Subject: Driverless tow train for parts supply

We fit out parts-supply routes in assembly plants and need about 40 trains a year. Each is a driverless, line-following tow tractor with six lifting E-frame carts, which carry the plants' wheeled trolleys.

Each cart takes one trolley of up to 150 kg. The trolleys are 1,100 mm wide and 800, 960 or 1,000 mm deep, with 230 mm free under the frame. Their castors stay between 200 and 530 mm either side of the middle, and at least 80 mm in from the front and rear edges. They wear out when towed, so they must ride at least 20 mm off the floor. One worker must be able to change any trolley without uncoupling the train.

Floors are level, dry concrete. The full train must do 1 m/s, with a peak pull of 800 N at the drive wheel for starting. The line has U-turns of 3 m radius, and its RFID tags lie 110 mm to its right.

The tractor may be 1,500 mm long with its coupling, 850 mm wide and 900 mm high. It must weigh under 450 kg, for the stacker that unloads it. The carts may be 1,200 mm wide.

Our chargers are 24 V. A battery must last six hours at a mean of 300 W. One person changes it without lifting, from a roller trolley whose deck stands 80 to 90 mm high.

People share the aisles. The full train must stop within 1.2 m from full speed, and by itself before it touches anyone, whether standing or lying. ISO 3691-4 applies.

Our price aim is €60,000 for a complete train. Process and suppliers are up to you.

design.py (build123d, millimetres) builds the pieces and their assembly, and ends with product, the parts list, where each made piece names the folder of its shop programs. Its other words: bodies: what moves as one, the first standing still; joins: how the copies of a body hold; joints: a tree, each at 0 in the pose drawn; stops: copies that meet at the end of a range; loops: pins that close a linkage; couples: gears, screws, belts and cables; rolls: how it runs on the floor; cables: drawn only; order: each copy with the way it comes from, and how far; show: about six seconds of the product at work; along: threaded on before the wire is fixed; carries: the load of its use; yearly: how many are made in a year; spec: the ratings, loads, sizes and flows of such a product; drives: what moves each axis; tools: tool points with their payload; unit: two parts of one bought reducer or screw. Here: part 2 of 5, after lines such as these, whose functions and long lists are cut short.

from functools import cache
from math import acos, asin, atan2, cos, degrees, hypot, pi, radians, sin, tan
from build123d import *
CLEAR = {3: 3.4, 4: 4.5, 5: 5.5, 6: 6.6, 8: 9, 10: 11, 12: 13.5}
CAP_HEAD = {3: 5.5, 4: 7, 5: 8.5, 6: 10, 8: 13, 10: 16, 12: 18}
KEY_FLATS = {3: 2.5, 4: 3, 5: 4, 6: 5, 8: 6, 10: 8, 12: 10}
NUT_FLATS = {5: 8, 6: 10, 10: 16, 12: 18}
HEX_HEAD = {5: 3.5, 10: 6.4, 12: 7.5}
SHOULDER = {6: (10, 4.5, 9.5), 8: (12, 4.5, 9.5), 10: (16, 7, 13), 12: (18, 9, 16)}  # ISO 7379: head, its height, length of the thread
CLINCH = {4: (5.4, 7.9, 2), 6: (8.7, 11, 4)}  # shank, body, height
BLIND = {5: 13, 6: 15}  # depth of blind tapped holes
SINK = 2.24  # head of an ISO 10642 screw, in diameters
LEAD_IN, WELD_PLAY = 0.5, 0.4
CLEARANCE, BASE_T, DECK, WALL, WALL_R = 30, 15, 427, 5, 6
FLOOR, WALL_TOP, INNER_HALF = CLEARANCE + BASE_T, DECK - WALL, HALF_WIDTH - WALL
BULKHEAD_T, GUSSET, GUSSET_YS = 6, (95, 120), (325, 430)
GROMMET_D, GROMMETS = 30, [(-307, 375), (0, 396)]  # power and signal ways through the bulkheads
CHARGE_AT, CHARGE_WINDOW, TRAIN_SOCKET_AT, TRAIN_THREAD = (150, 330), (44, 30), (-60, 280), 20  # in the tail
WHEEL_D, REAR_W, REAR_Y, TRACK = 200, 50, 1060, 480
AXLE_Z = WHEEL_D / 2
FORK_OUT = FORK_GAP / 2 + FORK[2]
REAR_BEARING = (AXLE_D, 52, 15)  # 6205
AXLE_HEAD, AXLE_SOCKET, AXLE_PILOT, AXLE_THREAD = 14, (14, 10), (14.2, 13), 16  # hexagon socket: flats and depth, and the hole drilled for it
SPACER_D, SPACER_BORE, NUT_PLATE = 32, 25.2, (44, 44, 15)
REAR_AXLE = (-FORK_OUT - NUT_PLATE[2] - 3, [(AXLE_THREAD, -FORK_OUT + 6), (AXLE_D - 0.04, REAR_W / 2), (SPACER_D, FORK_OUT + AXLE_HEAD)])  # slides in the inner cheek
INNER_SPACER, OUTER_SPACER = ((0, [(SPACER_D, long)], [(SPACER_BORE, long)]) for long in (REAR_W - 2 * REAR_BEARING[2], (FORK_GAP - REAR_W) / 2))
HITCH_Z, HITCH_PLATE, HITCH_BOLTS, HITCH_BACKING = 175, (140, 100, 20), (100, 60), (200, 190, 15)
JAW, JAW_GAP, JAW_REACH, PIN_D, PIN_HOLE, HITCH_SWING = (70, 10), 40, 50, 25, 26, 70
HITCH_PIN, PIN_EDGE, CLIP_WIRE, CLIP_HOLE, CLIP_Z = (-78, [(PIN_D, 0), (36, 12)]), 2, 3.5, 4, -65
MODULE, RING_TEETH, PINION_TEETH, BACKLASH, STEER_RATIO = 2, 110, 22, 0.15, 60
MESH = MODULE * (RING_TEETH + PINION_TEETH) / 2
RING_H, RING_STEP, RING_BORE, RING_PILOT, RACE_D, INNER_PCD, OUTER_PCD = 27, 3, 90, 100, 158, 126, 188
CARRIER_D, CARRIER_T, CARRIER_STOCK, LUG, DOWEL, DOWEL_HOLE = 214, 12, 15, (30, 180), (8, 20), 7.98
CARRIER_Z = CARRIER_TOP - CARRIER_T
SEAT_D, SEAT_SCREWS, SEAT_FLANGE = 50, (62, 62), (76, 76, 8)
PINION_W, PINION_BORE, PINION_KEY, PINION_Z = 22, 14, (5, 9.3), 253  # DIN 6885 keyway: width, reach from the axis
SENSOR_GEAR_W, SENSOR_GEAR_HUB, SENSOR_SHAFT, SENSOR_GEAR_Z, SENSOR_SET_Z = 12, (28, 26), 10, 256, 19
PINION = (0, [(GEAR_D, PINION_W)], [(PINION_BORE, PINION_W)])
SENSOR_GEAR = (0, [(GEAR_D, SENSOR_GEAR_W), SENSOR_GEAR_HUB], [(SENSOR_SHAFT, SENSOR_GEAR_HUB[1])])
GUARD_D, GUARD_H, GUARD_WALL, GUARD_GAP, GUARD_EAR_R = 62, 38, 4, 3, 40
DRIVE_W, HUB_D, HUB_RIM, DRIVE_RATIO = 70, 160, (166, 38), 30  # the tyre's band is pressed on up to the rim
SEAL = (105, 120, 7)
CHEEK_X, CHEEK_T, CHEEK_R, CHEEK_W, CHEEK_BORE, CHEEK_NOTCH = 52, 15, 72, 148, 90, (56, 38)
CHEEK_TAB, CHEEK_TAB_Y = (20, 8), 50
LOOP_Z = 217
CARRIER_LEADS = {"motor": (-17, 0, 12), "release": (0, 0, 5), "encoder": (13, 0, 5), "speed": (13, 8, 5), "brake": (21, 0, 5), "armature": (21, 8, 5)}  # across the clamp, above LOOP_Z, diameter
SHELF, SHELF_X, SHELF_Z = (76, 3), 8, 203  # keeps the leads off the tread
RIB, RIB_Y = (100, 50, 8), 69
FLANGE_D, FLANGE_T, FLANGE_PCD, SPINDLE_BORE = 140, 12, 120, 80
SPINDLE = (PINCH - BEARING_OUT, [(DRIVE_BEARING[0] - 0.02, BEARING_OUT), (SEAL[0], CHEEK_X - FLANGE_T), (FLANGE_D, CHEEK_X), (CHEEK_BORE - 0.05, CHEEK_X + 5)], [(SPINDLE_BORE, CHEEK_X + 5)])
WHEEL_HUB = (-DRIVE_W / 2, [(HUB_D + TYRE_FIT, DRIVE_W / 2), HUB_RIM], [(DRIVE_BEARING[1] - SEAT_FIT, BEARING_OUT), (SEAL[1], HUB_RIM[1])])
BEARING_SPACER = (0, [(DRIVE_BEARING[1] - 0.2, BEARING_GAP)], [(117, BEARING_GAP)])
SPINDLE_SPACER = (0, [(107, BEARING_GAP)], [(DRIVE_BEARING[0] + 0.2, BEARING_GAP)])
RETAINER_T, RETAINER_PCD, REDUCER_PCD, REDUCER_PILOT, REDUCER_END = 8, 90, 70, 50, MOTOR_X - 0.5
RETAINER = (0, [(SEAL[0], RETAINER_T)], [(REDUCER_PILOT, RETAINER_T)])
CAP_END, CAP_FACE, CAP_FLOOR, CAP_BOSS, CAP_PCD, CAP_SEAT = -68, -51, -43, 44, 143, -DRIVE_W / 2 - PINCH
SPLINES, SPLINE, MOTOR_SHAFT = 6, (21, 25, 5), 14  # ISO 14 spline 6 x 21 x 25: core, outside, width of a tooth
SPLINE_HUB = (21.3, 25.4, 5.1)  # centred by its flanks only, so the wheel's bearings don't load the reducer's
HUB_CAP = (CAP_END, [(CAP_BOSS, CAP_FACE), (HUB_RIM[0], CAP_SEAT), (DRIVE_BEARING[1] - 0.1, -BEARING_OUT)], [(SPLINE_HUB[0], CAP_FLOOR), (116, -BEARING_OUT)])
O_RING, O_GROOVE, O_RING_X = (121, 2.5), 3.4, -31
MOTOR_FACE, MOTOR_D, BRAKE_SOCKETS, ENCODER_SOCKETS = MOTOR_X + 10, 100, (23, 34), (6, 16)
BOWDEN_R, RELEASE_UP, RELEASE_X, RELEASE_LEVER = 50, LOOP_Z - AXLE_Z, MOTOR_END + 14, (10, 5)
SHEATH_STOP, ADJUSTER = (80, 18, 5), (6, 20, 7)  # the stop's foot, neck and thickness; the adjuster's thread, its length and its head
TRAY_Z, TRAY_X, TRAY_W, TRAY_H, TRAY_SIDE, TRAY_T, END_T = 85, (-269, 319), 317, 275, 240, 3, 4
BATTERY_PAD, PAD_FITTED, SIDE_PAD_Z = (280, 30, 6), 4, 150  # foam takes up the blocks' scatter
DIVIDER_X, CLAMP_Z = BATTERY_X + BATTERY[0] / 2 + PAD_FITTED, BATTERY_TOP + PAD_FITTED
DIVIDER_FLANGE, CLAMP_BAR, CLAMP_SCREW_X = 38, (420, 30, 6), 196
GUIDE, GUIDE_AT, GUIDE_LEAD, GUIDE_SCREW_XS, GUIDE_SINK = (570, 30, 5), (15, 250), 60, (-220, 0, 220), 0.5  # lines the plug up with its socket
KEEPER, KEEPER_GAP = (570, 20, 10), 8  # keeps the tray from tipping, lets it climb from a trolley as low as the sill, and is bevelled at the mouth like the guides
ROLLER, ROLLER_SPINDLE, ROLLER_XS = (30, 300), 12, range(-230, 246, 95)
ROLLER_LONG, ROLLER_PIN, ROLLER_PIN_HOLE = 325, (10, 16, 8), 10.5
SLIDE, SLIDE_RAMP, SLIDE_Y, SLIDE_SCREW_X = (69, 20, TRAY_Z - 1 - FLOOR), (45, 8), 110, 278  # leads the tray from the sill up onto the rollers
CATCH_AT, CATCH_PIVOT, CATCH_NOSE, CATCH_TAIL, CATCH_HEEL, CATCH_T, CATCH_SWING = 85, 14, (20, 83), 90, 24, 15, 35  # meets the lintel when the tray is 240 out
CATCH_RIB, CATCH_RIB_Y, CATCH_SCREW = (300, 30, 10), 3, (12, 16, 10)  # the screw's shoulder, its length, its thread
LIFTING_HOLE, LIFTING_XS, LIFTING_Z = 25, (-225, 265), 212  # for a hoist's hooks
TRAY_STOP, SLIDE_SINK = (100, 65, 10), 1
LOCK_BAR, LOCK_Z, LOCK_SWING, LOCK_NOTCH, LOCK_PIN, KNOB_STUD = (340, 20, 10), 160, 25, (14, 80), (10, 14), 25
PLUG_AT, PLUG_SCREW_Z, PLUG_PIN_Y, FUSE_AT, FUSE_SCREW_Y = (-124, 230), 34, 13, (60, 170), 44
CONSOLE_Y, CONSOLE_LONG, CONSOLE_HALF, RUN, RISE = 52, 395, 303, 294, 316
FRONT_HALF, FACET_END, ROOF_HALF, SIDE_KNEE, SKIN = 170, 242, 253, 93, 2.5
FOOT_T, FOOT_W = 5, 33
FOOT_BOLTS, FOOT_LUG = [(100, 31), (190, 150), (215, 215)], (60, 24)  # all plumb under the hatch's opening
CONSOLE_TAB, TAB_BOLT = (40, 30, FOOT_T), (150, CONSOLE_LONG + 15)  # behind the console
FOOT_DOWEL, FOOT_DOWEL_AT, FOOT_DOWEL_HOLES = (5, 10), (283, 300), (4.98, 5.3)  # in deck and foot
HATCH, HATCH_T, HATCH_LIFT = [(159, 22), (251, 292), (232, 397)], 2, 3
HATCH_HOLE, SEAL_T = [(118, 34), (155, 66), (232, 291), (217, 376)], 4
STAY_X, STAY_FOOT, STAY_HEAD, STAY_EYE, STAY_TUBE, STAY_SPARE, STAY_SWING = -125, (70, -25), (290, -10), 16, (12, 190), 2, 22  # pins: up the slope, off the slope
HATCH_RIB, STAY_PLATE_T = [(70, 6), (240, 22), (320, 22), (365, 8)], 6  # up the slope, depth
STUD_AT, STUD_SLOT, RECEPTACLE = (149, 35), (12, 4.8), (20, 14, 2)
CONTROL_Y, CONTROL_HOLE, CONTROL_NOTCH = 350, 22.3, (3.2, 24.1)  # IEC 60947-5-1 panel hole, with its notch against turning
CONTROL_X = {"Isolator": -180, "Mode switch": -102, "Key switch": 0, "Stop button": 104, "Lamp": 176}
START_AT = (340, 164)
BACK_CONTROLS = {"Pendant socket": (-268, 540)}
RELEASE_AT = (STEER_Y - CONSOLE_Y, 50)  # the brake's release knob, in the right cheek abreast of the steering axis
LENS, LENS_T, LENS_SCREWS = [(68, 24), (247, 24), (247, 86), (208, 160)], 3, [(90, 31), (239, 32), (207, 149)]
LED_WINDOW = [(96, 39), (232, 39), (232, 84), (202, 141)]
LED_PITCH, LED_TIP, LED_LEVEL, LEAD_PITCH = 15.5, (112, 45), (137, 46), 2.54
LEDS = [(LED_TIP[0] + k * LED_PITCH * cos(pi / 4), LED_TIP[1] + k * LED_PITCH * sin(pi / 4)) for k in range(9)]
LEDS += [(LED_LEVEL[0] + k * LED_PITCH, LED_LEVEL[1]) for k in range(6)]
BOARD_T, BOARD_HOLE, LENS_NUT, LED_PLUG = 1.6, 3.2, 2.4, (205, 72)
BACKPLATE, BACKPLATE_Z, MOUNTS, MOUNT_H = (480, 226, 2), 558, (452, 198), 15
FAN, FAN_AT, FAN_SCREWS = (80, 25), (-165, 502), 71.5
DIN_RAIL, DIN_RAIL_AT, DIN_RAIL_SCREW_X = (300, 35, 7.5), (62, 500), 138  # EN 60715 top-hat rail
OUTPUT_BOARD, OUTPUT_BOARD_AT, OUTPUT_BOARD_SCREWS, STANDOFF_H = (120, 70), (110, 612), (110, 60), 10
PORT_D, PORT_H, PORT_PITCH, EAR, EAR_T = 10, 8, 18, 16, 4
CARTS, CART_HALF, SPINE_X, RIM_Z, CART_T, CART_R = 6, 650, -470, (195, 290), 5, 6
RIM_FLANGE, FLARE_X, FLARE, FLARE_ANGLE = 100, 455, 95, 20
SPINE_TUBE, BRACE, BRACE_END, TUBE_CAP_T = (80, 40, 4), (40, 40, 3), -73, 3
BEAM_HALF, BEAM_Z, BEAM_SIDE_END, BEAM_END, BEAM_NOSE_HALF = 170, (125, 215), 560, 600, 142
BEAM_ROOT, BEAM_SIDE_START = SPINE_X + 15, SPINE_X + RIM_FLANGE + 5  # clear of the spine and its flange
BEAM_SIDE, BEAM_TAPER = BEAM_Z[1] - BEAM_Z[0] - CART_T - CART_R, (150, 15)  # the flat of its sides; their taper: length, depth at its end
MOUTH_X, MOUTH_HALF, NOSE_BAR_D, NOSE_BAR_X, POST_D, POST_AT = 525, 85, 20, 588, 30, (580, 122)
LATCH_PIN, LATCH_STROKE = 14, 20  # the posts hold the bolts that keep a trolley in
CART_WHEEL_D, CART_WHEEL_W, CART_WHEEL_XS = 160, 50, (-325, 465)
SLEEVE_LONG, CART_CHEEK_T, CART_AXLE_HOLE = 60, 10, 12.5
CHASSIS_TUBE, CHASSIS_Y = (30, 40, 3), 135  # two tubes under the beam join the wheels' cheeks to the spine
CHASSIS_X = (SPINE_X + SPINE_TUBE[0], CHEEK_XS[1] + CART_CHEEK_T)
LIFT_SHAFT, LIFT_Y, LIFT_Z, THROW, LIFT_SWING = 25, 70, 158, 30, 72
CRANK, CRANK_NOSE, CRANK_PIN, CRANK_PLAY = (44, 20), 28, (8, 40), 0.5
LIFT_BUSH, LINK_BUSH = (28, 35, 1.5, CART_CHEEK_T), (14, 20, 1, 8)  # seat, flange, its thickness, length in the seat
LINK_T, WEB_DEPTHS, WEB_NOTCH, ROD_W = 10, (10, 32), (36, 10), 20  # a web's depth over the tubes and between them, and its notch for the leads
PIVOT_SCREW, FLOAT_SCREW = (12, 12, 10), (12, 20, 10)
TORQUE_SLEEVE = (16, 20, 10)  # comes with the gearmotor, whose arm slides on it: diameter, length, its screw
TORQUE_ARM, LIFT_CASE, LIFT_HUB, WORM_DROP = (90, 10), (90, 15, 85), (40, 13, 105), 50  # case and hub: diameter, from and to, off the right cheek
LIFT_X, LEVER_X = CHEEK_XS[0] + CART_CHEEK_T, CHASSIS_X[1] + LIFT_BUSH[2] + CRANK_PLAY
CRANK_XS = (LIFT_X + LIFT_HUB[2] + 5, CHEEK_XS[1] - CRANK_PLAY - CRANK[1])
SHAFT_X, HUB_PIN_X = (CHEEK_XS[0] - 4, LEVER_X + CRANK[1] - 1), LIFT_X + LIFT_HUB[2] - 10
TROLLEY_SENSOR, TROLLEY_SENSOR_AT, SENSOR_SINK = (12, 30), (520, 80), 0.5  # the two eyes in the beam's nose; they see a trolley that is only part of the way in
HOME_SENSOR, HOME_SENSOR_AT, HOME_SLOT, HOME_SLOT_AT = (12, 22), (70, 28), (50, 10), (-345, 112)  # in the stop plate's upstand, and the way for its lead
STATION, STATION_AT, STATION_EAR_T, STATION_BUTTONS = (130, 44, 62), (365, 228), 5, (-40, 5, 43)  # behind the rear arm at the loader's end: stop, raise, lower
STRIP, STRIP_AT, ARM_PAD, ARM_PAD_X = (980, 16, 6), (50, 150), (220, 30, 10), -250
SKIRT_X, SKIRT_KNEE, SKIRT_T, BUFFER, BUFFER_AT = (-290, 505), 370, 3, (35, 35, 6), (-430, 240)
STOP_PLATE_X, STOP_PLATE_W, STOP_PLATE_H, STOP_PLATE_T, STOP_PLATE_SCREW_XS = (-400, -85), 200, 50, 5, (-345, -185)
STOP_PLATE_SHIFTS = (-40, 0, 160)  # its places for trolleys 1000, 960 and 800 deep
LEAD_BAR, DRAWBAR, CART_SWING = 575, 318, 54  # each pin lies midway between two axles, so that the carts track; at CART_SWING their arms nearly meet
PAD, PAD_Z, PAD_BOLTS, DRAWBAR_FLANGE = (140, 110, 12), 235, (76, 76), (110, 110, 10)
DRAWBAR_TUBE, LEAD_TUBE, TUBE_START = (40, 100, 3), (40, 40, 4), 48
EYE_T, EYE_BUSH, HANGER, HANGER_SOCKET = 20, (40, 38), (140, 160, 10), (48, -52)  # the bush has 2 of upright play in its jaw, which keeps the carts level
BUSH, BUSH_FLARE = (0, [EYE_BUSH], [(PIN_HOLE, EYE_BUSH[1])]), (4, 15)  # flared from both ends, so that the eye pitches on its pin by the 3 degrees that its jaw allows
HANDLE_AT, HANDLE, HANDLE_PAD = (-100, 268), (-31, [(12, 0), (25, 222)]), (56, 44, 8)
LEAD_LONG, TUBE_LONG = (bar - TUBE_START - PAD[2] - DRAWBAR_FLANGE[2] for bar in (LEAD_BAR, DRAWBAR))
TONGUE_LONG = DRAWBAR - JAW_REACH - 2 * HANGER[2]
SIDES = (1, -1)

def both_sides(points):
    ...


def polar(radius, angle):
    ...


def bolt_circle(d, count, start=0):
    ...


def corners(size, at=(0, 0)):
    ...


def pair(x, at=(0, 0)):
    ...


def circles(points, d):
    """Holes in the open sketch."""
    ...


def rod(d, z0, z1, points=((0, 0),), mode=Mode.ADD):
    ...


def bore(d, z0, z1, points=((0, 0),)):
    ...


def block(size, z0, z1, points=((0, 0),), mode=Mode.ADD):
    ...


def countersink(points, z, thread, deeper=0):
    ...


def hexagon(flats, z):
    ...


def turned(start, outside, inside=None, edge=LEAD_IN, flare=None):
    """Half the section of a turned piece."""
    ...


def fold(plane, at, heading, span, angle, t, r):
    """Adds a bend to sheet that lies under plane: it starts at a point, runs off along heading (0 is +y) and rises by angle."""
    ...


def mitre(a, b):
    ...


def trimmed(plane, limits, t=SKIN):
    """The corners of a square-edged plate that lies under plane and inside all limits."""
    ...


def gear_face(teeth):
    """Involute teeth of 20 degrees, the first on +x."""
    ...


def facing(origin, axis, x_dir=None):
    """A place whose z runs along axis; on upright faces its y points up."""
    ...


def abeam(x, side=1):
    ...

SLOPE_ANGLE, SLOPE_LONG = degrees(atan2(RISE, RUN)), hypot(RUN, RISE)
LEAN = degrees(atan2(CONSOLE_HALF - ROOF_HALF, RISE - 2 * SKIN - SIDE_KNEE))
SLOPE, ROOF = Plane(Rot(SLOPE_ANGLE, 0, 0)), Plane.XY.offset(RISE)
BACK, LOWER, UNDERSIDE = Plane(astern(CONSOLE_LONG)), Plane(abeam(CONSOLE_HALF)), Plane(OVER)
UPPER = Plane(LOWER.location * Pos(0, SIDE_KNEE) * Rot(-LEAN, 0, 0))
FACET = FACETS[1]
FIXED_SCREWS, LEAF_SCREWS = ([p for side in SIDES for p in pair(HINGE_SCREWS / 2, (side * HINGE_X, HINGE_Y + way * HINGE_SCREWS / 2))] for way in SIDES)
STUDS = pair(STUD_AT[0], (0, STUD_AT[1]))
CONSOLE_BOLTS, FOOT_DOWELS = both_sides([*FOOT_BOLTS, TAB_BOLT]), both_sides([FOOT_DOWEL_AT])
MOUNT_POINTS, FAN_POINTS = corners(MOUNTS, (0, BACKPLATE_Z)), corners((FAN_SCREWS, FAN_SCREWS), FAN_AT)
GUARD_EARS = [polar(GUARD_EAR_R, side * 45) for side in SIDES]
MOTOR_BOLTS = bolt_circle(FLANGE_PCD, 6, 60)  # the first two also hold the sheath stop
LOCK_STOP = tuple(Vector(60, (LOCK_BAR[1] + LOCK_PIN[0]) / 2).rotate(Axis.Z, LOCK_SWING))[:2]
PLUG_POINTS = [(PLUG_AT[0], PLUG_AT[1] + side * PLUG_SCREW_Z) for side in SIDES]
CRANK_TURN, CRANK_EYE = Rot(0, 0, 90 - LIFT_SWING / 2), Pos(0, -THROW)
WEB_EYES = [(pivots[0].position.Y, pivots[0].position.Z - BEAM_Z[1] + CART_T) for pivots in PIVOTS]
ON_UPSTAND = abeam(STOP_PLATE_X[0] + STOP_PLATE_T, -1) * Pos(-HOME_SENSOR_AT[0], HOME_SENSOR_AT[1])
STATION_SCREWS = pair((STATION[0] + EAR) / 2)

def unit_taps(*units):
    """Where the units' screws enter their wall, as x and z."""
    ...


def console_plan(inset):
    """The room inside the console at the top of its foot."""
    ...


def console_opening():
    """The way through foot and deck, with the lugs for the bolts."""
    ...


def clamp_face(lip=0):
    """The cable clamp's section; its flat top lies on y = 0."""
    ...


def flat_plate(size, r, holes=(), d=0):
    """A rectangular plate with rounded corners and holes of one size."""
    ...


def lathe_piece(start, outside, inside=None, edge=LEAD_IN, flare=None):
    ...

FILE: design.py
def make_rear_axle():
    """Screwed in from the middle of the vehicle."""
    top = FORK_OUT + AXLE_HEAD
    with BuildPart() as axle:
        revolve(turned(*REAR_AXLE), Axis.Z)
        bore(AXLE_PILOT[0], top - AXLE_PILOT[1], top)
        extrude(hexagon(AXLE_SOCKET[0], top), -AXLE_SOCKET[1], mode=Mode.SUBTRACT)
    return axle.part


def make_axle_nut():
    """Welded to the outer cheek with the axle as its jig."""
    return flat_plate(NUT_PLATE, 4, [(0, 0)], AXLE_THREAD)


def make_inner_spacer():
    return lathe_piece(*INNER_SPACER)


def make_outer_spacer():
    return lathe_piece(*OUTER_SPACER)


def make_hitch_backing():
    w, h, t = HITCH_BACKING
    with BuildPart() as plate:
        with BuildSketch():
            Rectangle(w, h, align=(Align.CENTER, Align.MIN))
            circles(corners(HITCH_BOLTS, (0, HITCH_Z - FLOOR)), 12)
        extrude(amount=t)
    return plate.part


def make_hitch_plate():
    return flat_plate(HITCH_PLATE, 8, corners(HITCH_BOLTS), CLEAR[12])


def make_jaw():
    with BuildPart() as jaw:
        with BuildSketch():
            Circle(JAW[0] / 2)
            Rectangle(JAW[0], JAW_REACH, align=(Align.CENTER, Align.MAX))
            circles([(0, 0)], PIN_HOLE)
        extrude(amount=JAW[1])
    return jaw.part


def make_hitch_pin():
    with BuildPart() as pin:
        revolve(turned(*HITCH_PIN, edge=PIN_EDGE), Axis.Z)
        with Locations(Pos(0, 0, CLIP_Z) * Rot(0, 90, 0)):
            Hole(CLIP_HOLE / 2)
    return pin.part


# ======== Steered drive

def make_carrier_plate(thick=CARRIER_T):
    """Its top is faced, and its dowel holes reamed, true to the cheek after welding."""
    with BuildPart() as plate:
        with BuildSketch():
            Circle(CARRIER_D / 2)
            Rectangle(*LUG, align=(Align.CENTER, Align.MIN))
            circles([(0, 0)], RING_BORE)
            circles(bolt_circle(OUTER_PCD, 6, 30), CLEAR[8])
            circles(pair(OUTER_PCD / 2), DOWEL_HOLE)
            with Locations(*[(CHEEK_X + CHEEK_T / 2, side * CHEEK_TAB_Y) for side in SIDES]):
                Rectangle(CHEEK_T + WELD_PLAY, CHEEK_TAB[0] + WELD_PLAY, mode=Mode.SUBTRACT)
        extrude(amount=thick)
    return plate.part


def make_carrier_cheek():
    top = CARRIER_Z - AXLE_Z
    with BuildPart() as cheek:
        with BuildSketch():
            Circle(CHEEK_R)
            Polygon(*both_sides([(CHEEK_R, 0), (CHEEK_W / 2, top - RIB[1] - 10), (CHEEK_W / 2, top)]), align=None)
            with Locations((0, top)):
                RectangleRounded(CHEEK_NOTCH[0], 2 * CHEEK_NOTCH[1], 12, mode=Mode.SUBTRACT)  # cable way
            with Locations(*pair(CHEEK_TAB_Y, (0, top))):
                Rectangle(*CHEEK_TAB, align=(Align.CENTER, Align.MIN))
            circles([(0, 0)], CHEEK_BORE)
            circles(bolt_circle(FLANGE_PCD, 6), CLEAR[8])
        extrude(amount=CHEEK_T)
    return cheek.part


def make_carrier_rib():
    with BuildPart() as rib:
        with BuildSketch():
            Polygon((0, 0), (0, -RIB[1]), (-10, -RIB[1]), (-RIB[0], -10), (-RIB[0], 0), align=None)
        extrude(amount=RIB[2])
    return rib.part


def make_cable_shelf():
    return flat_plate((SHELF[0], 2 * RIB_Y - RIB[2], SHELF[1]), 3)


def make_sheath_stop():
    """Lies on the motor's flange and takes the push of the Bowden cable's sheath; the leads pass on either side of its neck."""
    foot, neck, t = SHEATH_STOP
    level = MOTOR_BOLTS[0][1]
    with BuildPart() as stop:
        with BuildSketch() as face:
            Polygon(*both_sides([(foot / 2, level - 10), (foot / 2, level + 10), (neck / 2, RELEASE_UP - 15), (neck / 2, RELEASE_UP + neck / 2)]), align=None)
            fillet(face.vertices().group_by(Axis.Y)[-1] + face.vertices().group_by(Axis.Y)[0], 5)
            circles([(0, 0)], MOTOR_D + 2)
            circles(MOTOR_BOLTS[:2], CLEAR[8])
            circles([(0, RELEASE_UP)], CLEAR[ADJUSTER[0]])
        extrude(amount=t)
    return stop.part


def make_spindle():
    with BuildPart() as spindle:
        revolve(turned(*SPINDLE), Axis.Z)
        bore(8, CHEEK_X - FLANGE_T, CHEEK_X, bolt_circle(FLANGE_PCD, 6))
        bore(5, SPINDLE[0], SPINDLE[0] + BLIND[5], bolt_circle(RETAINER_PCD, 6))
    return spindle.part


def make_wheel_hub():
    with BuildPart() as hub:
        revolve(turned(*WHEEL_HUB), Axis.Z)
        bore(6, -DRIVE_W / 2, -DRIVE_W / 2 + BLIND[6], bolt_circle(CAP_PCD, 6, 30))
    return hub.part


def make_bearing_spacer():
    return lathe_piece(*BEARING_SPACER)


def make_spindle_spacer():
    return lathe_piece(*SPINDLE_SPACER)


def make_retainer():
    with BuildPart() as retainer:
        revolve(turned(*RETAINER), Axis.Z)
        bore(CLEAR[5], 0, RETAINER_T, bolt_circle(RETAINER_PCD, 6))
        bore(CLEAR[6], 0, RETAINER_T, bolt_circle(REDUCER_PCD, 4, 45))
    return retainer.part


def keyway(key, z0, z1, mode=Mode.SUBTRACT):
    block((key[1], key[0]), z0, z1, [(key[1] / 2, 0)], mode)  # without the standard's 0.25 corner radius


def spline_outline(size):
    """The corners of a straight-sided spline; between its teeth the outline runs inside the core."""
    core, outside, wide = size
    tooth = [(core / 2 - 1, -wide / 2), (outside / 2, -wide / 2), (outside / 2, wide / 2), (core / 2 - 1, wide / 2)]  # flat tips
    return [tuple(Vector(corner).rotate(Axis.Z, 360 * k / SPLINES))[:2] for k in range(SPLINES) for corner in tooth]


def make_hub_cap():
    with BuildPart() as cap:
        revolve(turned(*HUB_CAP), Axis.Z)
        with BuildSketch(Plane.XZ):
            with Locations((O_RING[0] / 2, O_RING_X)):
                Rectangle(O_RING[1], O_GROOVE, align=(Align.MIN, Align.CENTER))
        revolve(axis=Axis.Z, mode=Mode.SUBTRACT)
        with BuildSketch(Plane.XY.offset(CAP_END)):
            Polygon(*spline_outline(SPLINE_HUB), align=None)
        extrude(amount=CAP_FLOOR - CAP_END, mode=Mode.SUBTRACT)
        bore(CLEAR[6], CAP_FACE, CAP_SEAT, bolt_circle(CAP_PCD, 6, 30))
    return cap.part


def make_pinion():
    with BuildPart() as pinion:
        extrude(gear_face(PINION_TEETH), PINION_W)
        revolve(turned(*PINION), Axis.Z, mode=Mode.INTERSECT)
        keyway(PINION_KEY, 0, PINION_W)
    return pinion.part


def make_sensor_gear():
    with BuildPart() as gear:
        extrude(gear_face(PINION_TEETH), SENSOR_GEAR_HUB[1])
        revolve(turned(*SENSOR_GEAR), Axis.Z, mode=Mode.INTERSECT)
        with Locations(facing((0, 0, SENSOR_SET_Z), (1, 0, 0))):
            bore(4, 0, SENSOR_GEAR_HUB[0] / 2)
    return gear.part


def make_gear_guard():
    """A cup under the bridge that shuts the nip between a pinion and the ring; +x points away from the ring."""
    with BuildPart() as guard:
        rod(GUARD_D, -GUARD_H, 0)
        with BuildSketch():
            for ear in GUARD_EARS:
                SlotCenterPoint((0.75 * ear[0], 0.75 * ear[1]), ear, 14)
            circles(GUARD_EARS, CLEAR[5])
        extrude(amount=-EAR_T)
        bore(GUARD_D - 2 * GUARD_WALL, GUARD_WALL - GUARD_H, 0)
        bore(MODULE * (RING_TEETH + 2) + 2 * GUARD_GAP, -GUARD_H, 0, [(-MESH, 0)])
    return guard.part


# ======== Battery tray

def make_tray():
    t, half = TRAY_T, TRAY_W / 2 - 2 * TRAY_T
    with BuildPart() as tray:
        block((TRAY_X[1] - TRAY_X[0], 2 * half), 0, t, [(sum(TRAY_X) / 2, 0)])
        for side in SIDES:
            span = sorted(side * x for x in TRAY_X)
            with BuildSketch(fold(Plane.XY.offset(t), (0, side * half), 90 - 90 * side, span, 90, t, t)):
                with Locations((span[0], 0)):
                    Rectangle(span[1] - span[0], TRAY_SIDE - 2 * t, align=Align.MIN)
                circles([(side * x, LIFTING_Z - 2 * t) for x in LIFTING_XS], LIFTING_HOLE)
            extrude(amount=-t)
    return tray.part


def tray_end():
    with BuildSketch() as face:
        with Locations((0, TRAY_H / 2)):
            RectangleRounded(TRAY_W, TRAY_H, 2 * TRAY_T)
    return face.sketch


def make_tray_face():
    with BuildPart() as plate:
        with BuildSketch():
            add(tray_end())
            with Locations((0, LOCK_Z - TRAY_Z)):
                circles([(0, 0)], CLEAR[10])
                circles([LOCK_STOP], LOCK_PIN[0] + WELD_PLAY)
        extrude(amount=END_T)
    return plate.part


def make_tray_back():
    with BuildPart() as plate:
        with BuildSketch():
            add(tray_end())
            with Locations(PLUG_AT):
                RectangleRounded(42, 20, 4, mode=Mode.SUBTRACT)
            circles(PLUG_POINTS + pair(FUSE_SCREW_Y, FUSE_AT), 4)
        extrude(amount=END_T)
    return plate.part


def make_divider():
    t, half, top = TRAY_T, TRAY_W / 2 - TRAY_T, CLAMP_Z - 3 * TRAY_T
    with BuildPart() as divider:
        with BuildSketch(Plane.XZ):
            Polygon(*both_sides([(half - 5, 0), (half, 5), (half, top)]), align=None)
        extrude(amount=-t)
        with BuildSketch(fold(Plane.XZ, (0, top), 0, (-half, half), -90, t, t)):
            Rectangle(2 * half, DIVIDER_FLANGE - 2 * t, align=(Align.CENTER, Align.MIN))
            circles([(0, CLAMP_SCREW_X - DIVIDER_X - 2 * t)], CLINCH[6][0])
        extrude(amount=-t)
    return divider.part


def make_clamp_bar():
    return flat_plate(CLAMP_BAR, 4, pair(CLAMP_SCREW_X), CLEAR[6])


def make_catch_rib():
    long, high, t = CATCH_RIB
    with BuildPart() as rib:
        with BuildSketch():
            Polygon(*both_sides([(long / 2, 0), (long / 2, 10), (long / 2 - 40, high)]), align=None)
            circles([(CATCH_AT, CATCH_PIVOT)], CATCH_SCREW[2])
        extrude(amount=t)
    return rib.part


def make_tray_catch():
    """Its tail holds its nose up. The lintel tips it as the tray goes in; to draw the tray right out, onto its trolley, a hand tips it until its heel lands."""
    half, high = CATCH_NOSE[0] / 2, CATCH_NOSE[1]
    heel = (CATCH_HEEL, (CATCH_HEEL * sin(radians(CATCH_SWING)) - CATCH_PIVOT) / cos(radians(CATCH_SWING)))
    tail = [(-half, 12), (-CATCH_TAIL, 12), (-CATCH_TAIL, -CATCH_PIVOT), (20 - CATCH_TAIL, -CATCH_PIVOT), (30 - CATCH_TAIL, -11), (6, -11)]
    with BuildPart() as catch:
        with BuildSketch():
            Polygon(*tail, heel, (half, 14), (half, high), (2, high), (-half, high - 23), align=None)
            circles([(0, 0)], CATCH_SCREW[0] + 0.3)
        extrude(amount=CATCH_T)
    return catch.part


def make_slide():
    """Its low end butts against the sill, at x = 0."""
    long, wide, high = SLIDE
    with BuildPart() as slide:
        with BuildSketch(Plane.XZ):
            Polygon((-long, 0), (0, 0), (0, high - SLIDE_RAMP[1]), (-SLIDE_RAMP[0], high), (-long, high), align=None)
        extrude(amount=wide / 2, both=True)
        countersink([(SLIDE_SCREW_X - INNER_HALF, 0)], high, 6, SLIDE_SINK)
    return slide.part


def make_battery_pad():
    return flat_plate(BATTERY_PAD, 3)


def make_tray_guide():
    long, wide, t = GUIDE
    lead = t * tan(radians(GUIDE_LEAD))
    with BuildPart() as guide:
        with BuildSketch(Plane.XZ):
            Polygon((-long / 2, 0), (long / 2, 0), (long / 2 - lead, t), (-long / 2, t), align=None)
        extrude(amount=wide / 2, both=True)
        countersink([(x, 0) for x in GUIDE_SCREW_XS], t, 4, GUIDE_SINK)
    return guide.part


def make_tray_keeper():
    long, wide, t = KEEPER
    with BuildPart() as keeper:
        with BuildSketch(Plane.XZ):
            Polygon((-long / 2, 0), (long / 2 - t * tan(radians(GUIDE_LEAD)), 0), (long / 2, t), (-long / 2, t), align=None)
        extrude(amount=wide / 2, both=True)
    return keeper.part


def make_lock_stop():
    return round_bar(*LOCK_PIN)


def make_tray_stop():
    return flat_plate(TRAY_STOP, 2)


def make_lock_bar():
    with BuildPart() as bar:
        with BuildSketch():
            RectangleRounded(*LOCK_BAR[:2], 2)
            Circle(LOCK_BAR[1])
            circles([(0, 0)], 10.5)
        extrude(amount=LOCK_BAR[2])
    return bar.part


# ======== Console

def setback(angle):
    return 2 * SKIN * tan(radians(angle / 2))

def make_console_shell():
    front, rear = RUN + setback(SLOPE_ANGLE), CONSOLE_LONG - setback(90)
    with BuildPart() as shell:
        with BuildSketch(ROOF):
            Polygon(*both_sides([(ROOF_HALF, front), (ROOF_HALF, rear)]), align=None)
            circles([(x, CONTROL_Y) for x in CONTROL_X.values()], CONTROL_HOLE)
            with Locations(*[(x, CONTROL_Y) for x in CONTROL_X.values()]):
                Rectangle(CONTROL_NOTCH[0], CONTROL_NOTCH[1] - CONTROL_HOLE / 2, align=(Align.CENTER, Align.MIN), mode=Mode.SUBTRACT)
        extrude(amount=-SKIN)
        fold(ROOF, (0, front), 180, (-ROOF_HALF, ROOF_HALF), -SLOPE_ANGLE, SKIN, SKIN)
        fold(ROOF, (0, rear), 0, (-ROOF_HALF, ROOF_HALF), -90, SKIN, SKIN)
        with BuildSketch(SLOPE):
            toe, knee, _ = trimmed(SLOPE, [UNDERSIDE, FACET.offset(1), UPPER])
            Polygon(*both_sides([toe, knee, (ROOF_HALF, SLOPE_LONG - setback(SLOPE_ANGLE))]), align=None)
            Polygon(*both_sides(HATCH_HOLE), align=None, mode=Mode.SUBTRACT)
            circles(FIXED_SCREWS, CLINCH[4][0])
            with Locations(*STUDS):
                SlotOverall(*STUD_SLOT, mode=Mode.SUBTRACT)
        extrude(amount=-SKIN)
        with BuildSketch(BACK):
            Polygon(*both_sides([(CONSOLE_HALF, 0), (CONSOLE_HALF, SIDE_KNEE), (ROOF_HALF, RISE - setback(90))]), align=None)
            circles([(x, z - DECK) for x, z in MOUNT_POINTS], CLEAR[5])
            circles([(-x, z - DECK) for x, z in FAN_POINTS], CLEAR[4])
            circles([(-x, z - DECK) for x, z in BACK_CONTROLS.values()], CONTROL_HOLE)
            with Locations((-FAN_AT[0], FAN_AT[1] - DECK)), GridLocations(1, 10, 1, 6):
                SlotOverall(56, 5, mode=Mode.SUBTRACT)  # fan grille
        extrude(amount=-SKIN)
    return shell.part


def cheek(side):
    back, rise = BACK.offset(-SKIN), setback(LEAN)
    bend_end = Plane(UPPER.from_local_coords((0, rise)), z_dir=-UPPER.y_dir)
    outline = trimmed(UPPER, [mitre(UPPER, FACET), bend_end, back, ROOF.offset(-SKIN), SLOPE.offset(-SKIN)])
    span = outline[0][0], outline[1][0]
    with BuildPart() as sheet:
        with BuildSketch(LOWER):
            with Locations((span[0], 0)):
                Rectangle(span[1] - span[0], SIDE_KNEE - rise, align=Align.MIN)
            if side < 0:
                circles([RELEASE_AT], CONTROL_HOLE)
        extrude(amount=-SKIN)
        fold(LOWER, (0, SIDE_KNEE - rise), 0, span, -LEAN, SKIN, SKIN)
        with BuildSketch(UPPER) as upper:
            Polygon(*outline, align=None)
            fillet(upper.vertices().group_by(Axis.Y)[-1], 4)
            if side > 0:
                circles([START_AT], CONTROL_HOLE)
        extrude(amount=-SKIN)
        if side < 0:
            mirror(about=Plane.YZ, mode=Mode.REPLACE)
    return sheet.part


def make_left_cheek():
    return cheek(1)


def make_right_cheek():
    return cheek(-1)


def make_facet():
    with BuildPart() as facet:
        with BuildSketch():
            Polygon(*trimmed(FACET, [UNDERSIDE, mitre(FACET, LOWER), mitre(FACET, UPPER), SLOPE.offset(-SKIN)]), align=None)
            Polygon(*LED_WINDOW, align=None, mode=Mode.SUBTRACT)
            circles(LENS_SCREWS, CLEAR[3])
        extrude(amount=SKIN)
    return facet.part


def make_console_foot():
    with BuildPart() as foot:
        with BuildSketch():
            add(console_plan(0))
            add(console_opening(), mode=Mode.SUBTRACT)
            circles(both_sides(FOOT_BOLTS), CLEAR[5])
            circles(FOOT_DOWELS, FOOT_DOWEL_HOLES[1])
        extrude(amount=FOOT_T)
    return foot.part


def make_console_tab():
    return flat_plate(CONSOLE_TAB, 2, [(0, 0)], CLEAR[5])


def hatch_face():
    with BuildSketch() as face:
        Polygon(*both_sides(HATCH), align=None)
        fillet(face.vertices(), 4)
    return face.sketch


def make_hatch():
    with BuildPart() as hatch:
        with BuildSketch():
            add(hatch_face())
            circles(LEAF_SCREWS, CLINCH[4][0])
            circles(STUDS, 4.3)
        extrude(amount=HATCH_T)
    return hatch.part


def make_hatch_rib():
    """Stiffens the hatch and takes the stay; x runs up the slope."""
    with BuildPart() as rib:
        with BuildSketch():
            Polygon((HATCH_RIB[0][0], HATCH_LIFT), *[(up, HATCH_LIFT - deep) for up, deep in HATCH_RIB], (HATCH_RIB[-1][0], HATCH_LIFT), align=None)
            circles([STAY_HEAD], 5)
        extrude(amount=STAY_PLATE_T)
    return rib.part


def make_stay_lug():
    """Stands on the console's foot."""
    _, y, z = SLOPE.from_local_coords((0, *STAY_FOOT))
    with BuildPart() as lug:
        with BuildSketch() as face:
            Polygon((20, FOOT_T), (40, FOOT_T), (y + 14, z - 3), (y + 2, z + 13), (20, FOOT_T + 7), align=None)
            fillet(face.vertices().sort_by(Axis.X)[-2:], 5)
            circles([(y, z)], 5)
        extrude(amount=STAY_PLATE_T)
    return lug.part


def make_hatch_seal():
    with BuildPart() as seal:
        with BuildSketch():
            add(hatch_face())
            offset(amount=-2)
            Polygon(*both_sides(HATCH_HOLE), align=None, mode=Mode.SUBTRACT)
            circles(LEAF_SCREWS + STUDS, 9)
        extrude(amount=SEAL_T)
    return seal.part


def lens_face(side=1):
    with BuildSketch() as face:
        Polygon(*[(side * x, y) for x, y in LENS], align=None)
        fillet(face.vertices(), 2)
    return face.sketch


def make_lens():
    with BuildPart() as lens:
        with BuildSketch():
            add(lens_face())
            circles(LENS_SCREWS, CLEAR[3])
            circles(LEDS, 5.4)
        extrude(amount=LENS_T)
    return lens.part


def led_board(side):
    with BuildPart() as board:
        with BuildSketch():
            add(lens_face(side))
            circles([(side * x, y) for x, y in LENS_SCREWS], BOARD_HOLE)
            circles([p for x, y in LEDS for p in pair(LEAD_PITCH / 2, (side * x, y))], 0.9)
        extrude(amount=BOARD_T)
    return board.part


def make_left_led_board():
    return led_board(1)


def make_right_led_board():
    return led_board(-1)


def make_output_board():
    return flat_plate((*OUTPUT_BOARD, BOARD_T), 2, corners(OUTPUT_BOARD_SCREWS), BOARD_HOLE)


def make_backplate():
    with BuildPart() as plate:
        with BuildSketch():
            RectangleRounded(*BACKPLATE[:2], 5)
            with Locations((0, -BACKPLATE_Z)):
                with Locations(FAN_AT):
                    RectangleRounded(FAN[0] + 8, FAN[0] + 8, 5, mode=Mode.SUBTRACT)
                circles(MOUNT_POINTS, CLEAR[5])
                circles(unit_taps("Controller") + pair(DIN_RAIL_SCREW_X, DIN_RAIL_AT), CLINCH[4][0])
                circles(corners(OUTPUT_BOARD_SCREWS, OUTPUT_BOARD_AT), 4.2)
        extrude(amount=BACKPLATE[2])
    return plate.part


# ======== Cart

def cart_arm(side):
    """The outer face lies on y = 0; the flange points toward the cart's middle."""
    t, tangent, top, root = CART_T, CART_T + CART_R, RIM_Z[1] - RIM_Z[0], SPINE_X + CART_T
    bend_end, tip = FLARE_X - 20, FLARE_X + FLARE - 5
    with BuildPart() as arm:
        with BuildSketch(Plane.XZ):
            with Locations((root, tangent)):
                Rectangle(FLARE_X - root, top - tangent, align=Align.MIN)
            if side < 0:
                circles([(HANDLE_AT[0], HANDLE_AT[1] - RIM_Z[0])], CLEAR[12])
            else:
                circles([(STATION_AT[0] + x, STATION_AT[1] - RIM_Z[0]) for x, _ in STATION_SCREWS], 5)
        extrude(amount=-t)
        fold(Plane.XZ, (0, tangent), 180, (-bend_end, -root), -90, t, CART_R)
        with BuildSketch() as flange:
            Polygon((root, tangent), (tip, tangent), (tip, RIM_FLANGE / 2), (bend_end - 40, RIM_FLANGE), (root, RIM_FLANGE), align=None)
            fillet(flange.vertices().group_by(Axis.X)[-1], 10)
        extrude(amount=t)
        with BuildSketch(fold(Plane.XZ, (FLARE_X, 0), -90, (-top, -tangent), FLARE_ANGLE, t, CART_R)) as flare:
            Polygon((-top, 0), (-tangent, 0), (-tangent, FLARE), (12 - top, FLARE), align=None)
            fillet(flare.vertices().group_by(Axis.Y)[-1], 10)
        extrude(amount=-t)
        if side > 0:
            mirror(about=Plane.XZ, mode=Mode.REPLACE)
    return arm.part


def make_front_arm():
    return cart_arm(-1)


def make_rear_arm():
    return cart_arm(1)


def make_spine():
    t, tangent, half = CART_T, CART_T + CART_R, CART_HALF - RIM_FLANGE
    with BuildPart() as spine:
        block((t, 2 * CART_HALF), tangent, RIM_Z[1] - RIM_Z[0], [(t / 2, 0)])
        with BuildSketch(fold(Plane(abeam(0, -1)), (0, tangent), 180, (-half, half), -90, t, CART_R)):
            Rectangle(2 * half, RIM_FLANGE - tangent, align=(Align.CENTER, Align.MIN))
        extrude(amount=-t)
    return spine.part


def make_beam():
    t, half, start = CART_T, BEAM_HALF - CART_T - CART_R, BEAM_SIDE_START
    with BuildPart() as beam:
        with BuildSketch() as top:
            edge = [(BEAM_ROOT, half), (BEAM_SIDE_END, half), (BEAM_END, BEAM_NOSE_HALF)]
            Polygon(*edge, *((x, -y) for x, y in reversed(edge)), align=None)
            fillet(top.vertices().group_by(Axis.X)[-1] + top.vertices().group_by(Axis.X)[0], 15)
            with Locations((MOUTH_X, 0)):
                RectangleRounded(2 * MOUTH_HALF, 2 * MOUTH_HALF, 50, align=(Align.MIN, Align.CENTER), mode=Mode.SUBTRACT)
            with Locations(HOME_SLOT_AT):
                SlotOverall(*HOME_SLOT, mode=Mode.SUBTRACT)
            circles([(x, 0) for x in {x + shift for x in STOP_PLATE_SCREW_XS for shift in STOP_PLATE_SHIFTS}], 5)
            circles([(POST_AT[0], side * POST_AT[1]) for side in SIDES], LATCH_PIN + 2)
            circles([(TROLLEY_SENSOR_AT[0], side * TROLLEY_SENSOR_AT[1]) for side in SIDES], TROLLEY_SENSOR[0])
        extrude(amount=-t)
        skirt = [(start, 0), (BEAM_SIDE_END, 0), (BEAM_SIDE_END, BEAM_TAPER[1]), (BEAM_SIDE_END - BEAM_TAPER[0], BEAM_SIDE), (start, BEAM_SIDE)]
        for side in SIDES:
            span = sorted((side * start, side * BEAM_SIDE_END))
            with BuildSketch(fold(Plane.XY, (0, side * half), 90 - 90 * side, span, -90, t, CART_R)):
                Polygon(*[(side * x, y) for x, y in skirt], align=None)
            extrude(amount=-t)
    return beam.part


def make_beam_web():
    """Welded across under the beam's top, which lies on y = 0; its two legs stand on the cranks' shoulder screws, beside the shafts."""
    bar, body = WEB_DEPTHS
    eye = CRANK_NOSE / 2
    with BuildPart() as web:
        with BuildSketch():
            Rectangle(2 * (BEAM_HALF - CART_T - CART_R), bar, align=(Align.CENTER, Align.MAX))
            Rectangle(2 * (WEB_EYES[1][0] + eye), body, align=(Align.CENTER, Align.MAX))
            with Locations(*[(x + eye, y) for x, y in WEB_EYES]):
                Rectangle(CRANK_NOSE - 5, -WEB_EYES[0][1], align=(Align.MAX, Align.MIN))
            with Locations(*WEB_EYES):
                Circle(eye)
            circles(WEB_EYES, LINK_BUSH[0])
            RectangleRounded(WEB_NOTCH[0], 2 * WEB_NOTCH[1], 4, mode=Mode.SUBTRACT)
        extrude(amount=LINK_T)
    return web.part


def make_coupling_rod():
    with BuildPart() as link:
        with BuildSketch():
            Rectangle(2 * LIFT_Y, ROD_W)
            with Locations(*pair(LIFT_Y)):
                Circle(CRANK_NOSE / 2)
            circles(pair(LIFT_Y), LINK_BUSH[0])
        extrude(amount=LINK_T)
    return link.part


def make_beam_skirt():
    """Takes the knocks of a trolley's castors; the beam's lower edge lies on y = 0."""
    start, end = SKIRT_X
    with BuildPart() as skirt:
        with BuildSketch():
            Polygon((start, 0), (SKIRT_KNEE, 0), (end, (end - SKIRT_KNEE) * (BEAM_SIDE - BEAM_TAPER[1]) / BEAM_TAPER[0]), (end, BEAM_SIDE), (start, BEAM_SIDE), align=None)
        extrude(amount=SKIRT_T)
    return skirt.part


def make_corner_buffer():
    return flat_plate(BUFFER, 3)


def make_cart_cheek():
    """Carries a wheel and both lift shafts, which lie on y = 0; the chassis tubes rest on its shoulders."""
    inner, outer = (CHASSIS_Y + side * CHASSIS_TUBE[0] / 2 for side in (-1, 1))
    shoulder, axle = RIM_Z[0] - CHASSIS_TUBE[1] - LIFT_Z, CART_WHEEL_D / 2 - LIFT_Z
    with BuildPart() as plate:
        with BuildSketch() as face:
            Polygon(*both_sides([(25, axle - 25), (outer, shoulder - 10), (outer, shoulder), (inner, shoulder), (inner, LIFT_BUSH[0])]), align=None)
            fillet(face.vertices().group_by(Axis.Y)[0], 30)
            circles(pair(LIFT_Y), LIFT_BUSH[0])
            circles([(0, axle)], CART_AXLE_HOLE)
            circles([(TORQUE_ARM[0] - LIFT_Y, TORQUE_ARM[1])], TORQUE_SLEEVE[2])
        extrude(amount=CART_CHEEK_T)
    return plate.part


def cross_holes(levels, turn=0):
    """Holes for the crank pins, along x unless turned."""
    with Locations(*[Pos(0, 0, z) * Rot(0, 0, turn) * Rot(0, 90, 0) for z in levels]):
        Hole(CRANK_PIN[0] / 2)


SHAFT_HOLES = {0: [HUB_PIN_X, *(x + CRANK[1] / 2 for x in CRANK_XS)], 90: [LEVER_X + CRANK[1] / 2]}  # by their turn


def make_lift_shaft():
    """Bright bar, h9; the idler leaves the gearmotor's hole empty."""
    with BuildPart() as shaft:
        rod(LIFT_SHAFT, *SHAFT_X)
        for turn, levels in SHAFT_HOLES.items():
            cross_holes(levels, turn)
    return shaft.part


def make_crank():
    with BuildPart() as crank:
        with BuildSketch():
            x, y = polar(1, -degrees(asin((CRANK[0] - CRANK_NOSE) / 2 / THROW)))  # where the flanks touch hub and nose
            Polygon(*both_sides([(x * CRANK_NOSE / 2, y * CRANK_NOSE / 2 - THROW), (x * CRANK[0] / 2, y * CRANK[0] / 2)]), align=None)
            Circle(CRANK[0] / 2)
            with Locations(CRANK_EYE):
                Circle(CRANK_NOSE / 2)
            circles([(0, -THROW)], PIVOT_SCREW[2])
        extrude(amount=CRANK[1])
        with Locations((0, 0, CRANK[1])):
            CounterSinkHole(LIFT_SHAFT / 2, LIFT_SHAFT / 2 + LEAD_IN, counter_sink_angle=90)
        cross_holes([CRANK[1] / 2])
    return crank.part


def box_tube(section, length):
    w, h, wall = section
    with BuildPart() as tube:
        with BuildSketch():
            RectangleRounded(w, h, 2 * wall)
            RectangleRounded(w - 2 * wall, h - 2 * wall, wall, mode=Mode.SUBTRACT)
        extrude(amount=length)
    return tube.part


def make_spine_tube():
    return box_tube(SPINE_TUBE, 2 * CART_HALF)


def make_brace():
    return box_tube(BRACE, BRACE_END - SPINE_X)


def make_chassis_tube():
    return box_tube(CHASSIS_TUBE, CHASSIS_X[1] - CHASSIS_X[0])


def make_drawbar_tube():
    return box_tube(DRAWBAR_TUBE, TUBE_LONG)


def make_tongue():
    return box_tube(DRAWBAR_TUBE, TONGUE_LONG)


def make_lead_tube():
    return box_tube(LEAD_TUBE, LEAD_LONG)


def tube_cap(section):
    """A little smaller than its tube, which leaves a corner for the seam."""
    w, h, wall = section
    return flat_plate((w - wall, h - wall, TUBE_CAP_T), 1.5 * wall)


def make_spine_cap():
    return tube_cap(SPINE_TUBE)


def make_brace_cap():
    return tube_cap(BRACE)


def make_chassis_cap():
    return tube_cap(CHASSIS_TUBE)


def make_drawbar_cap():
    return tube_cap(DRAWBAR_TUBE)


def round_bar(d, length):
    with BuildPart() as bar:
        rod(d, 0, length)
    return bar.part


def make_nose_bar():
    return round_bar(NOSE_BAR_D, 2 * MOUTH_HALF)


def make_eye_bush():
    return lathe_piece(*BUSH, flare=BUSH_FLARE)


def eye_plate(swing):
    shoulder = [tuple(Vector(JAW_REACH, along).rotate(Axis.Z, swing - 90))[:2] for along in (26, 62)]  # meets the jaw's back plate at full swing
    with BuildPart() as eye:
        with BuildSketch() as face:
            Polygon(*both_sides([(22, -34), *shoulder, (28, 160)]), align=None)
            fillet(face.vertices(), 12)
            circles([(0, 0)], EYE_BUSH[0] + WELD_PLAY)
        extrude(amount=EYE_T)
    return eye.part


def make_lead_eye():
    return eye_plate(HITCH_SWING)


def make_drawbar_eye():
    return eye_plate(CART_SWING)


def make_drawbar_flange():
    return flat_plate(DRAWBAR_FLANGE, 6, corners(PAD_BOLTS), CLEAR[10])


def make_drawbar_pad():
    return flat_plate(PAD, 6, corners(PAD_BOLTS), 10)


def make_hanger():
    return flat_plate(HANGER, 8, [HANGER_SOCKET], TRAIN_THREAD)


def make_tongue_plate():
    return flat_plate(HANGER, 8)


def make_stop_plate():
    t, half = STOP_PLATE_T, STOP_PLATE_W / 2
    start = STOP_PLATE_X[0] + 2 * t
    with BuildPart() as plate:
        block((STOP_PLATE_X[1] - start, 2 * half), 0, t, [((STOP_PLATE_X[1] + start) / 2, 0)])
        countersink([(x, 0) for x in STOP_PLATE_SCREW_XS], t, 5)
        with BuildSketch(fold(Plane.XY.offset(t), (start, 0), 90, (-half, half), 90, t, t)) as upstand:
            Rectangle(2 * half, STOP_PLATE_H - 2 * t, align=(Align.CENTER, Align.MIN))
            fillet(upstand.vertices().group_by(Axis.Y)[-1], 15)
        extrude(amount=-t)
        with Locations(ON_UPSTAND):
            bore(HOME_SENSOR[0], 0, t)
    return plate.part


def make_strip():
    return flat_plate(STRIP, 3)


def make_arm_pad():
    return flat_plate(ARM_PAD, 3)


def make_handle_pad():
    return flat_plate(HANDLE_PAD, 3, [(0, 0)], CLEAR[12])


def make_handle():
    return lathe_piece(*HANDLE)


# ======== Standard parts

def screw(kind, d, length):
    """ISO 4762 cap, ISO 7380 button, ISO 10642 countersunk or ISO 4017 hexagon head; the shank points to -z."""
    r, tip, head = d / 2, 0.1 * d, 0.55 * d
    shape = {"ISO4762": [(r, 0), (CAP_HEAD[d] / 2, 0), (CAP_HEAD[d] / 2, d - tip), (CAP_HEAD[d] / 2 - tip, d), (0, d)],
             "ISO7380": [(r, 0), (0.95 * d, 0), (0.95 * d, tip), (0.75 * d, 0.35 * d), (0.4 * d, head), (0, head)],
             "ISO10642": [(r, r - SINK * r), (SINK * r, 0), (0, 0)],
             "ISO4017": [(r, 0), (0, 0)]}[kind]
    with BuildPart() as part:
        with BuildSketch(Plane.XZ):
            Polygon((0, -length), (r - tip, -length), (r, tip - length), *shape, align=None)
        revolve(axis=Axis.Z)
        if kind == "ISO4017":
            extrude(hexagon(NUT_FLATS[d], 0), HEX_HEAD[d])
        else:
            extrude(hexagon(KEY_FLATS[d] * (1 if kind == "ISO4762" else 0.75), shape[-1][1]), -0.4 * d, mode=Mode.SUBTRACT)
    return part.part


def set_screw(d, length):
    with BuildPart() as part:
        rod(d, -length, 0)
        extrude(hexagon(d / 2, 0), -d / 2, mode=Mode.SUBTRACT)
    return part.part


def nut(d, height, collar=0):
    with BuildPart() as part:
        extrude(hexagon(NUT_FLATS[d], 0), height)
        if collar:
            rod(0.9 * NUT_FLATS[d], height, height + collar)
        bore(d, 0, height + collar)
    return part.part


def clinch_nut(d):
    shank, body, height = CLINCH[d]
    with BuildPart() as part:
        rod(body, 0, height)
        rod(shank, -0.9, 0)
        bore(d, -0.9, height)
    return part.part


def ring(inside, outside, z0, z1):
    with BuildPart() as part:
        rod(outside, z0, z1)
        bore(inside, z0, z1)
    return part.part


def bearing_rings(size):
    inside, outside, width = size
    race = inside + 0.32 * (outside - inside)
    return ring(inside, race, 0, width), ring(race + 0.4, outside, 0, width)


def make_e_clip():
    with BuildPart() as clip:
        rod(7, 0, 0.6)
        bore(3.2, 0, 0.6)
        block((4, 2.8), 0, 0.6, [(2, 0)], Mode.SUBTRACT)
    return clip.part


def make_o_ring():
    with BuildPart() as seal:
        Torus(sum(O_RING) / 2, O_RING[1] / 2)
    return seal.part


def make_lip_seal():
    with BuildPart() as seal:
        with BuildSketch(Plane.XZ):
            lip, rim, width = SEAL[0] / 2, SEAL[1] / 2 + 0.15, SEAL[2]
            Polygon((rim, 0), (rim, width), (lip + 1, width), (lip - 0.3, 2), (lip + 2, 1), (lip + 3, width - 2), (rim - 2, width - 2), (rim - 2, 0), align=None)
        revolve(axis=Axis.Z)
    return seal.part


def make_led():
    with BuildPart() as led:
        rod(5, 1, 8.6)
        fillet(led.edges().sort_by(Axis.Z)[-1], 2.4)
        rod(5.8, 0, 1)
        block((0.5, 0.5), -4, 0, pair(LEAD_PITCH / 2))
    return led.part


def make_grommet():
    with BuildPart() as grommet:
        rod(GROMMET_D, 0, BULKHEAD_T)
        rod(GROMMET_D + 5, -2, 0)
        rod(GROMMET_D + 5, BULKHEAD_T, BULKHEAD_T + 2)
        bore(GROMMET_D - 5, -2, BULKHEAD_T + 2)
    return grommet.part


def make_dust_cap():
    with BuildPart() as cap:
        rod(CAP_BOSS + 3, CAP_END - 2, CAP_FACE - 2)
        bore(CAP_BOSS - 0.6, CAP_END, CAP_FACE)
    return cap.part


def make_cable_clamp():
    """A slit rubber block in the cheek's notch or the stand's window."""
    with BuildPart() as clamp:
        for lip, z0, z1 in ((0, 0, CHEEK_T), (3, -2, 0), (3, CHEEK_T, CHEEK_T + 2)):
            extrude(Pos(0, 0, z0) * clamp_face(lip), z1 - z0)
        for x, up, d in CARRIER_LEADS.values():
            bore(d, -2, CHEEK_T + 2, [(x, LOOP_Z + up - CARRIER_Z)])
    return clamp.part


def shoulder_screw(d, long, thread):
    head, high, tip = SHOULDER[d]
    with BuildPart() as part:
        rod(head, 0, high)
        rod(d, -long, 0)
        rod(thread, -long - tip, -long)
        extrude(hexagon(d / 2, high), 2 - high, mode=Mode.SUBTRACT)
    return part.part


def flanged_bush(size, shaft):
    """Its flange lies on z = 0."""
    seat, flange, t, long = size
    with BuildPart() as bush:
        rod(seat + 0.05, -long, 0)
        rod(flange, 0, t)
        bore(shaft + 0.15, -long, t)
    return bush.part


def make_adjuster():
    """The sheath's ferrule swivels in its head, which bears on z = 0; the wire runs through it."""
    d, long, head = ADJUSTER
    with BuildPart() as adjuster:
        extrude(hexagon(NUT_FLATS[d], 0), -head)
        rod(d, 0, long)
        bore(CARRIER_LEADS["release"][2] + 0.2, -head, -2)
        bore(2.5, -head, long)
    return adjuster.part


def make_pin_clip():
    """A spring cotter; the hitch pin stands along y."""
    reach = (PIN_D + CLIP_WIRE) / 2 + 0.05
    with BuildPart() as clip:
        with BuildLine(Plane.XZ) as wire:
            Line((0, -22), (0, 32))
            TangentArc((0, 32), (reach, 32), tangent=(0, 1))
            Line((reach, 32), (reach, 0))
            hook = CenterArc((0, 0), reach, 0, -18)
            JernArc(hook @ 1, hook % 1, 12, 50)
        with BuildSketch(Plane.XY.offset(-22)):
            Circle(CLIP_WIRE / 2)
        sweep(path=wire.wire())
    return clip.part


# ======== Bought drive parts

def tyre(inside, outside, width):
    with BuildPart() as band:
        rod(outside, -width / 2, width / 2)
        fillet(band.edges().filter_by(GeomType.CIRCLE), 6)
        bore(inside, -width / 2, width / 2)
    return band.part


def make_rear_hub():
    half, seat, fit = REAR_W / 2, REAR_W / 2 - REAR_BEARING[2], (REAR_BEARING[1] - 0.012) / 2
    with BuildPart() as hub:
        with BuildSketch(Plane.XZ):
            face = [(23, seat), (fit, seat), (fit, half), (35, half), (38, 5), (76, 5), (79, half), (85, half)]
            Polygon(*face, *((r, -z) for r, z in reversed(face)), align=None)
        revolve(axis=Axis.Z)
    return hub.part


def make_cart_wheel():
    with BuildPart() as wheel:
        add(tyre(20.2, CART_WHEEL_D, CART_WHEEL_W))
        with BuildSketch(*[Plane.XY.offset(z) for z in (8, -CART_WHEEL_W / 2)]):
            Circle(56)
            Circle(26, mode=Mode.SUBTRACT)
        extrude(amount=CART_WHEEL_W / 2 - 8, mode=Mode.SUBTRACT)
    return wheel.part


def make_wheel_sleeve():
    with BuildPart() as sleeve:
        rod(20, -SLEEVE_LONG / 2, SLEEVE_LONG / 2)
        for side in SIDES:
            rod(30, side * (CART_WHEEL_W / 2 + 0.3), side * SLEEVE_LONG / 2)
        bore(12.2, -SLEEVE_LONG / 2, SLEEVE_LONG / 2)
    return sleeve.part


LIFT_MIDDLE = sum(LIFT_CASE[1:]) / 2
LIFT_PORTS = {"in": facing((-45, -WORM_DROP, LIFT_MIDDLE), (-1, 0, 0)), "out": facing((160, -WORM_DROP, LIFT_MIDDLE - 10), (1, 0, 0)), "station": facing((160, -WORM_DROP, LIFT_MIDDLE + 10), (1, 0, 0))}
LIFT_INPUTS = [Pos(-32 + 13 * k, -WORM_DROP - 5, LIFT_MIDDLE + 25) for k in range(5)]  # for the sensors


def make_lift_gearmotor():
    """Rides on the shaft, which is its z; the right cheek lies at z = 0."""
    d, start, end = LIFT_CASE
    with BuildPart() as case:
        rod(d, start, end)
        block((80, 54), LIFT_MIDDLE - 25, LIFT_MIDDLE + 25, [(-5, -WORM_DROP)])  # worm and driver
        with Locations(facing((35, -WORM_DROP, LIFT_MIDDLE), (1, 0, 0))):
            rod(62, 0, 125)  # motor
        with BuildSketch(Plane.XY.offset(start)):
            SlotCenterPoint((TORQUE_ARM[0] / 2, TORQUE_ARM[1] / 2), TORQUE_ARM, 30)
        extrude(amount=-6)
        rod(26, start - LINK_T, start, [TORQUE_ARM])  # rubber bush
        with Locations(*LIFT_PORTS.values()):
            rod(PORT_D + 4, -4, PORT_H)
        with Locations(*LIFT_INPUTS):
            rod(PORT_D, -4, PORT_H)
        bore(TORQUE_SLEEVE[0] + 0.2, 0, start, [TORQUE_ARM])
        bore(LIFT_HUB[0] + 0.2, 0, end)
        bore(71, LIFT_MIDDLE - 11.2, LIFT_MIDDLE + 11.2)
    return case.part


def make_lift_output():
    with BuildPart() as hub:
        rod(*LIFT_HUB)
        rod(70, LIFT_MIDDLE - 11, LIFT_MIDDLE + 11)  # worm wheel
        bore(LIFT_SHAFT + 0.03, *LIFT_HUB[1:])
        cross_holes([HUB_PIN_X - LIFT_X])
    return hub.part


def make_bay_roller():
    with BuildPart() as roller:
        rod(ROLLER[0], -ROLLER[1] / 2, ROLLER[1] / 2)
        bore(ROLLER_SPINDLE + 0.2, -ROLLER[1] / 2, ROLLER[1] / 2)
    return roller.part


def make_roller_spindle():
    with BuildPart() as spindle:
        rod(ROLLER_SPINDLE, -ROLLER_LONG / 2, ROLLER_LONG / 2)
        for side in SIDES:
            rod(20, side * (ROLLER[1] / 2 + 0.2), side * (ROLLER[1] / 2 + 3))
            bore(8, side * ROLLER_LONG / 2, side * (ROLLER_LONG / 2 - 15))
    return spindle.part


def make_inner_ring():
    with BuildPart() as inner:
        rod(RACE_D, -RING_H, 0)
        add(lathe_piece(0, [(RING_PILOT - 0.05, 5)]))
        bore(RING_BORE, -RING_H, 5)
        bore(10, -22, 0, bolt_circle(INNER_PCD, 6))
    return inner.part


def make_toothed_ring():
    with BuildPart() as outer:
        extrude(gear_face(RING_TEETH), RING_H)
        bore(RACE_D + 0.4, 0, RING_H)
        bore(8, 0, 20, bolt_circle(OUTER_PCD, 6, 30))
        bore(DOWEL[0] + 0.03, 0, DOWEL[1] / 2 + 1, pair(OUTER_PCD / 2))
    return outer.part

def seat_flange():
    """The flange and pilot by which gearmotor and angle sensor sit on the bridge."""
    with BuildPart() as flange:
        add(flat_plate(SEAT_FLANGE, 6, corners(SEAT_SCREWS), CLEAR[6]))
        add(lathe_piece(-8, [(SEAT_D - 0.04, 0)]))
    return flange.part
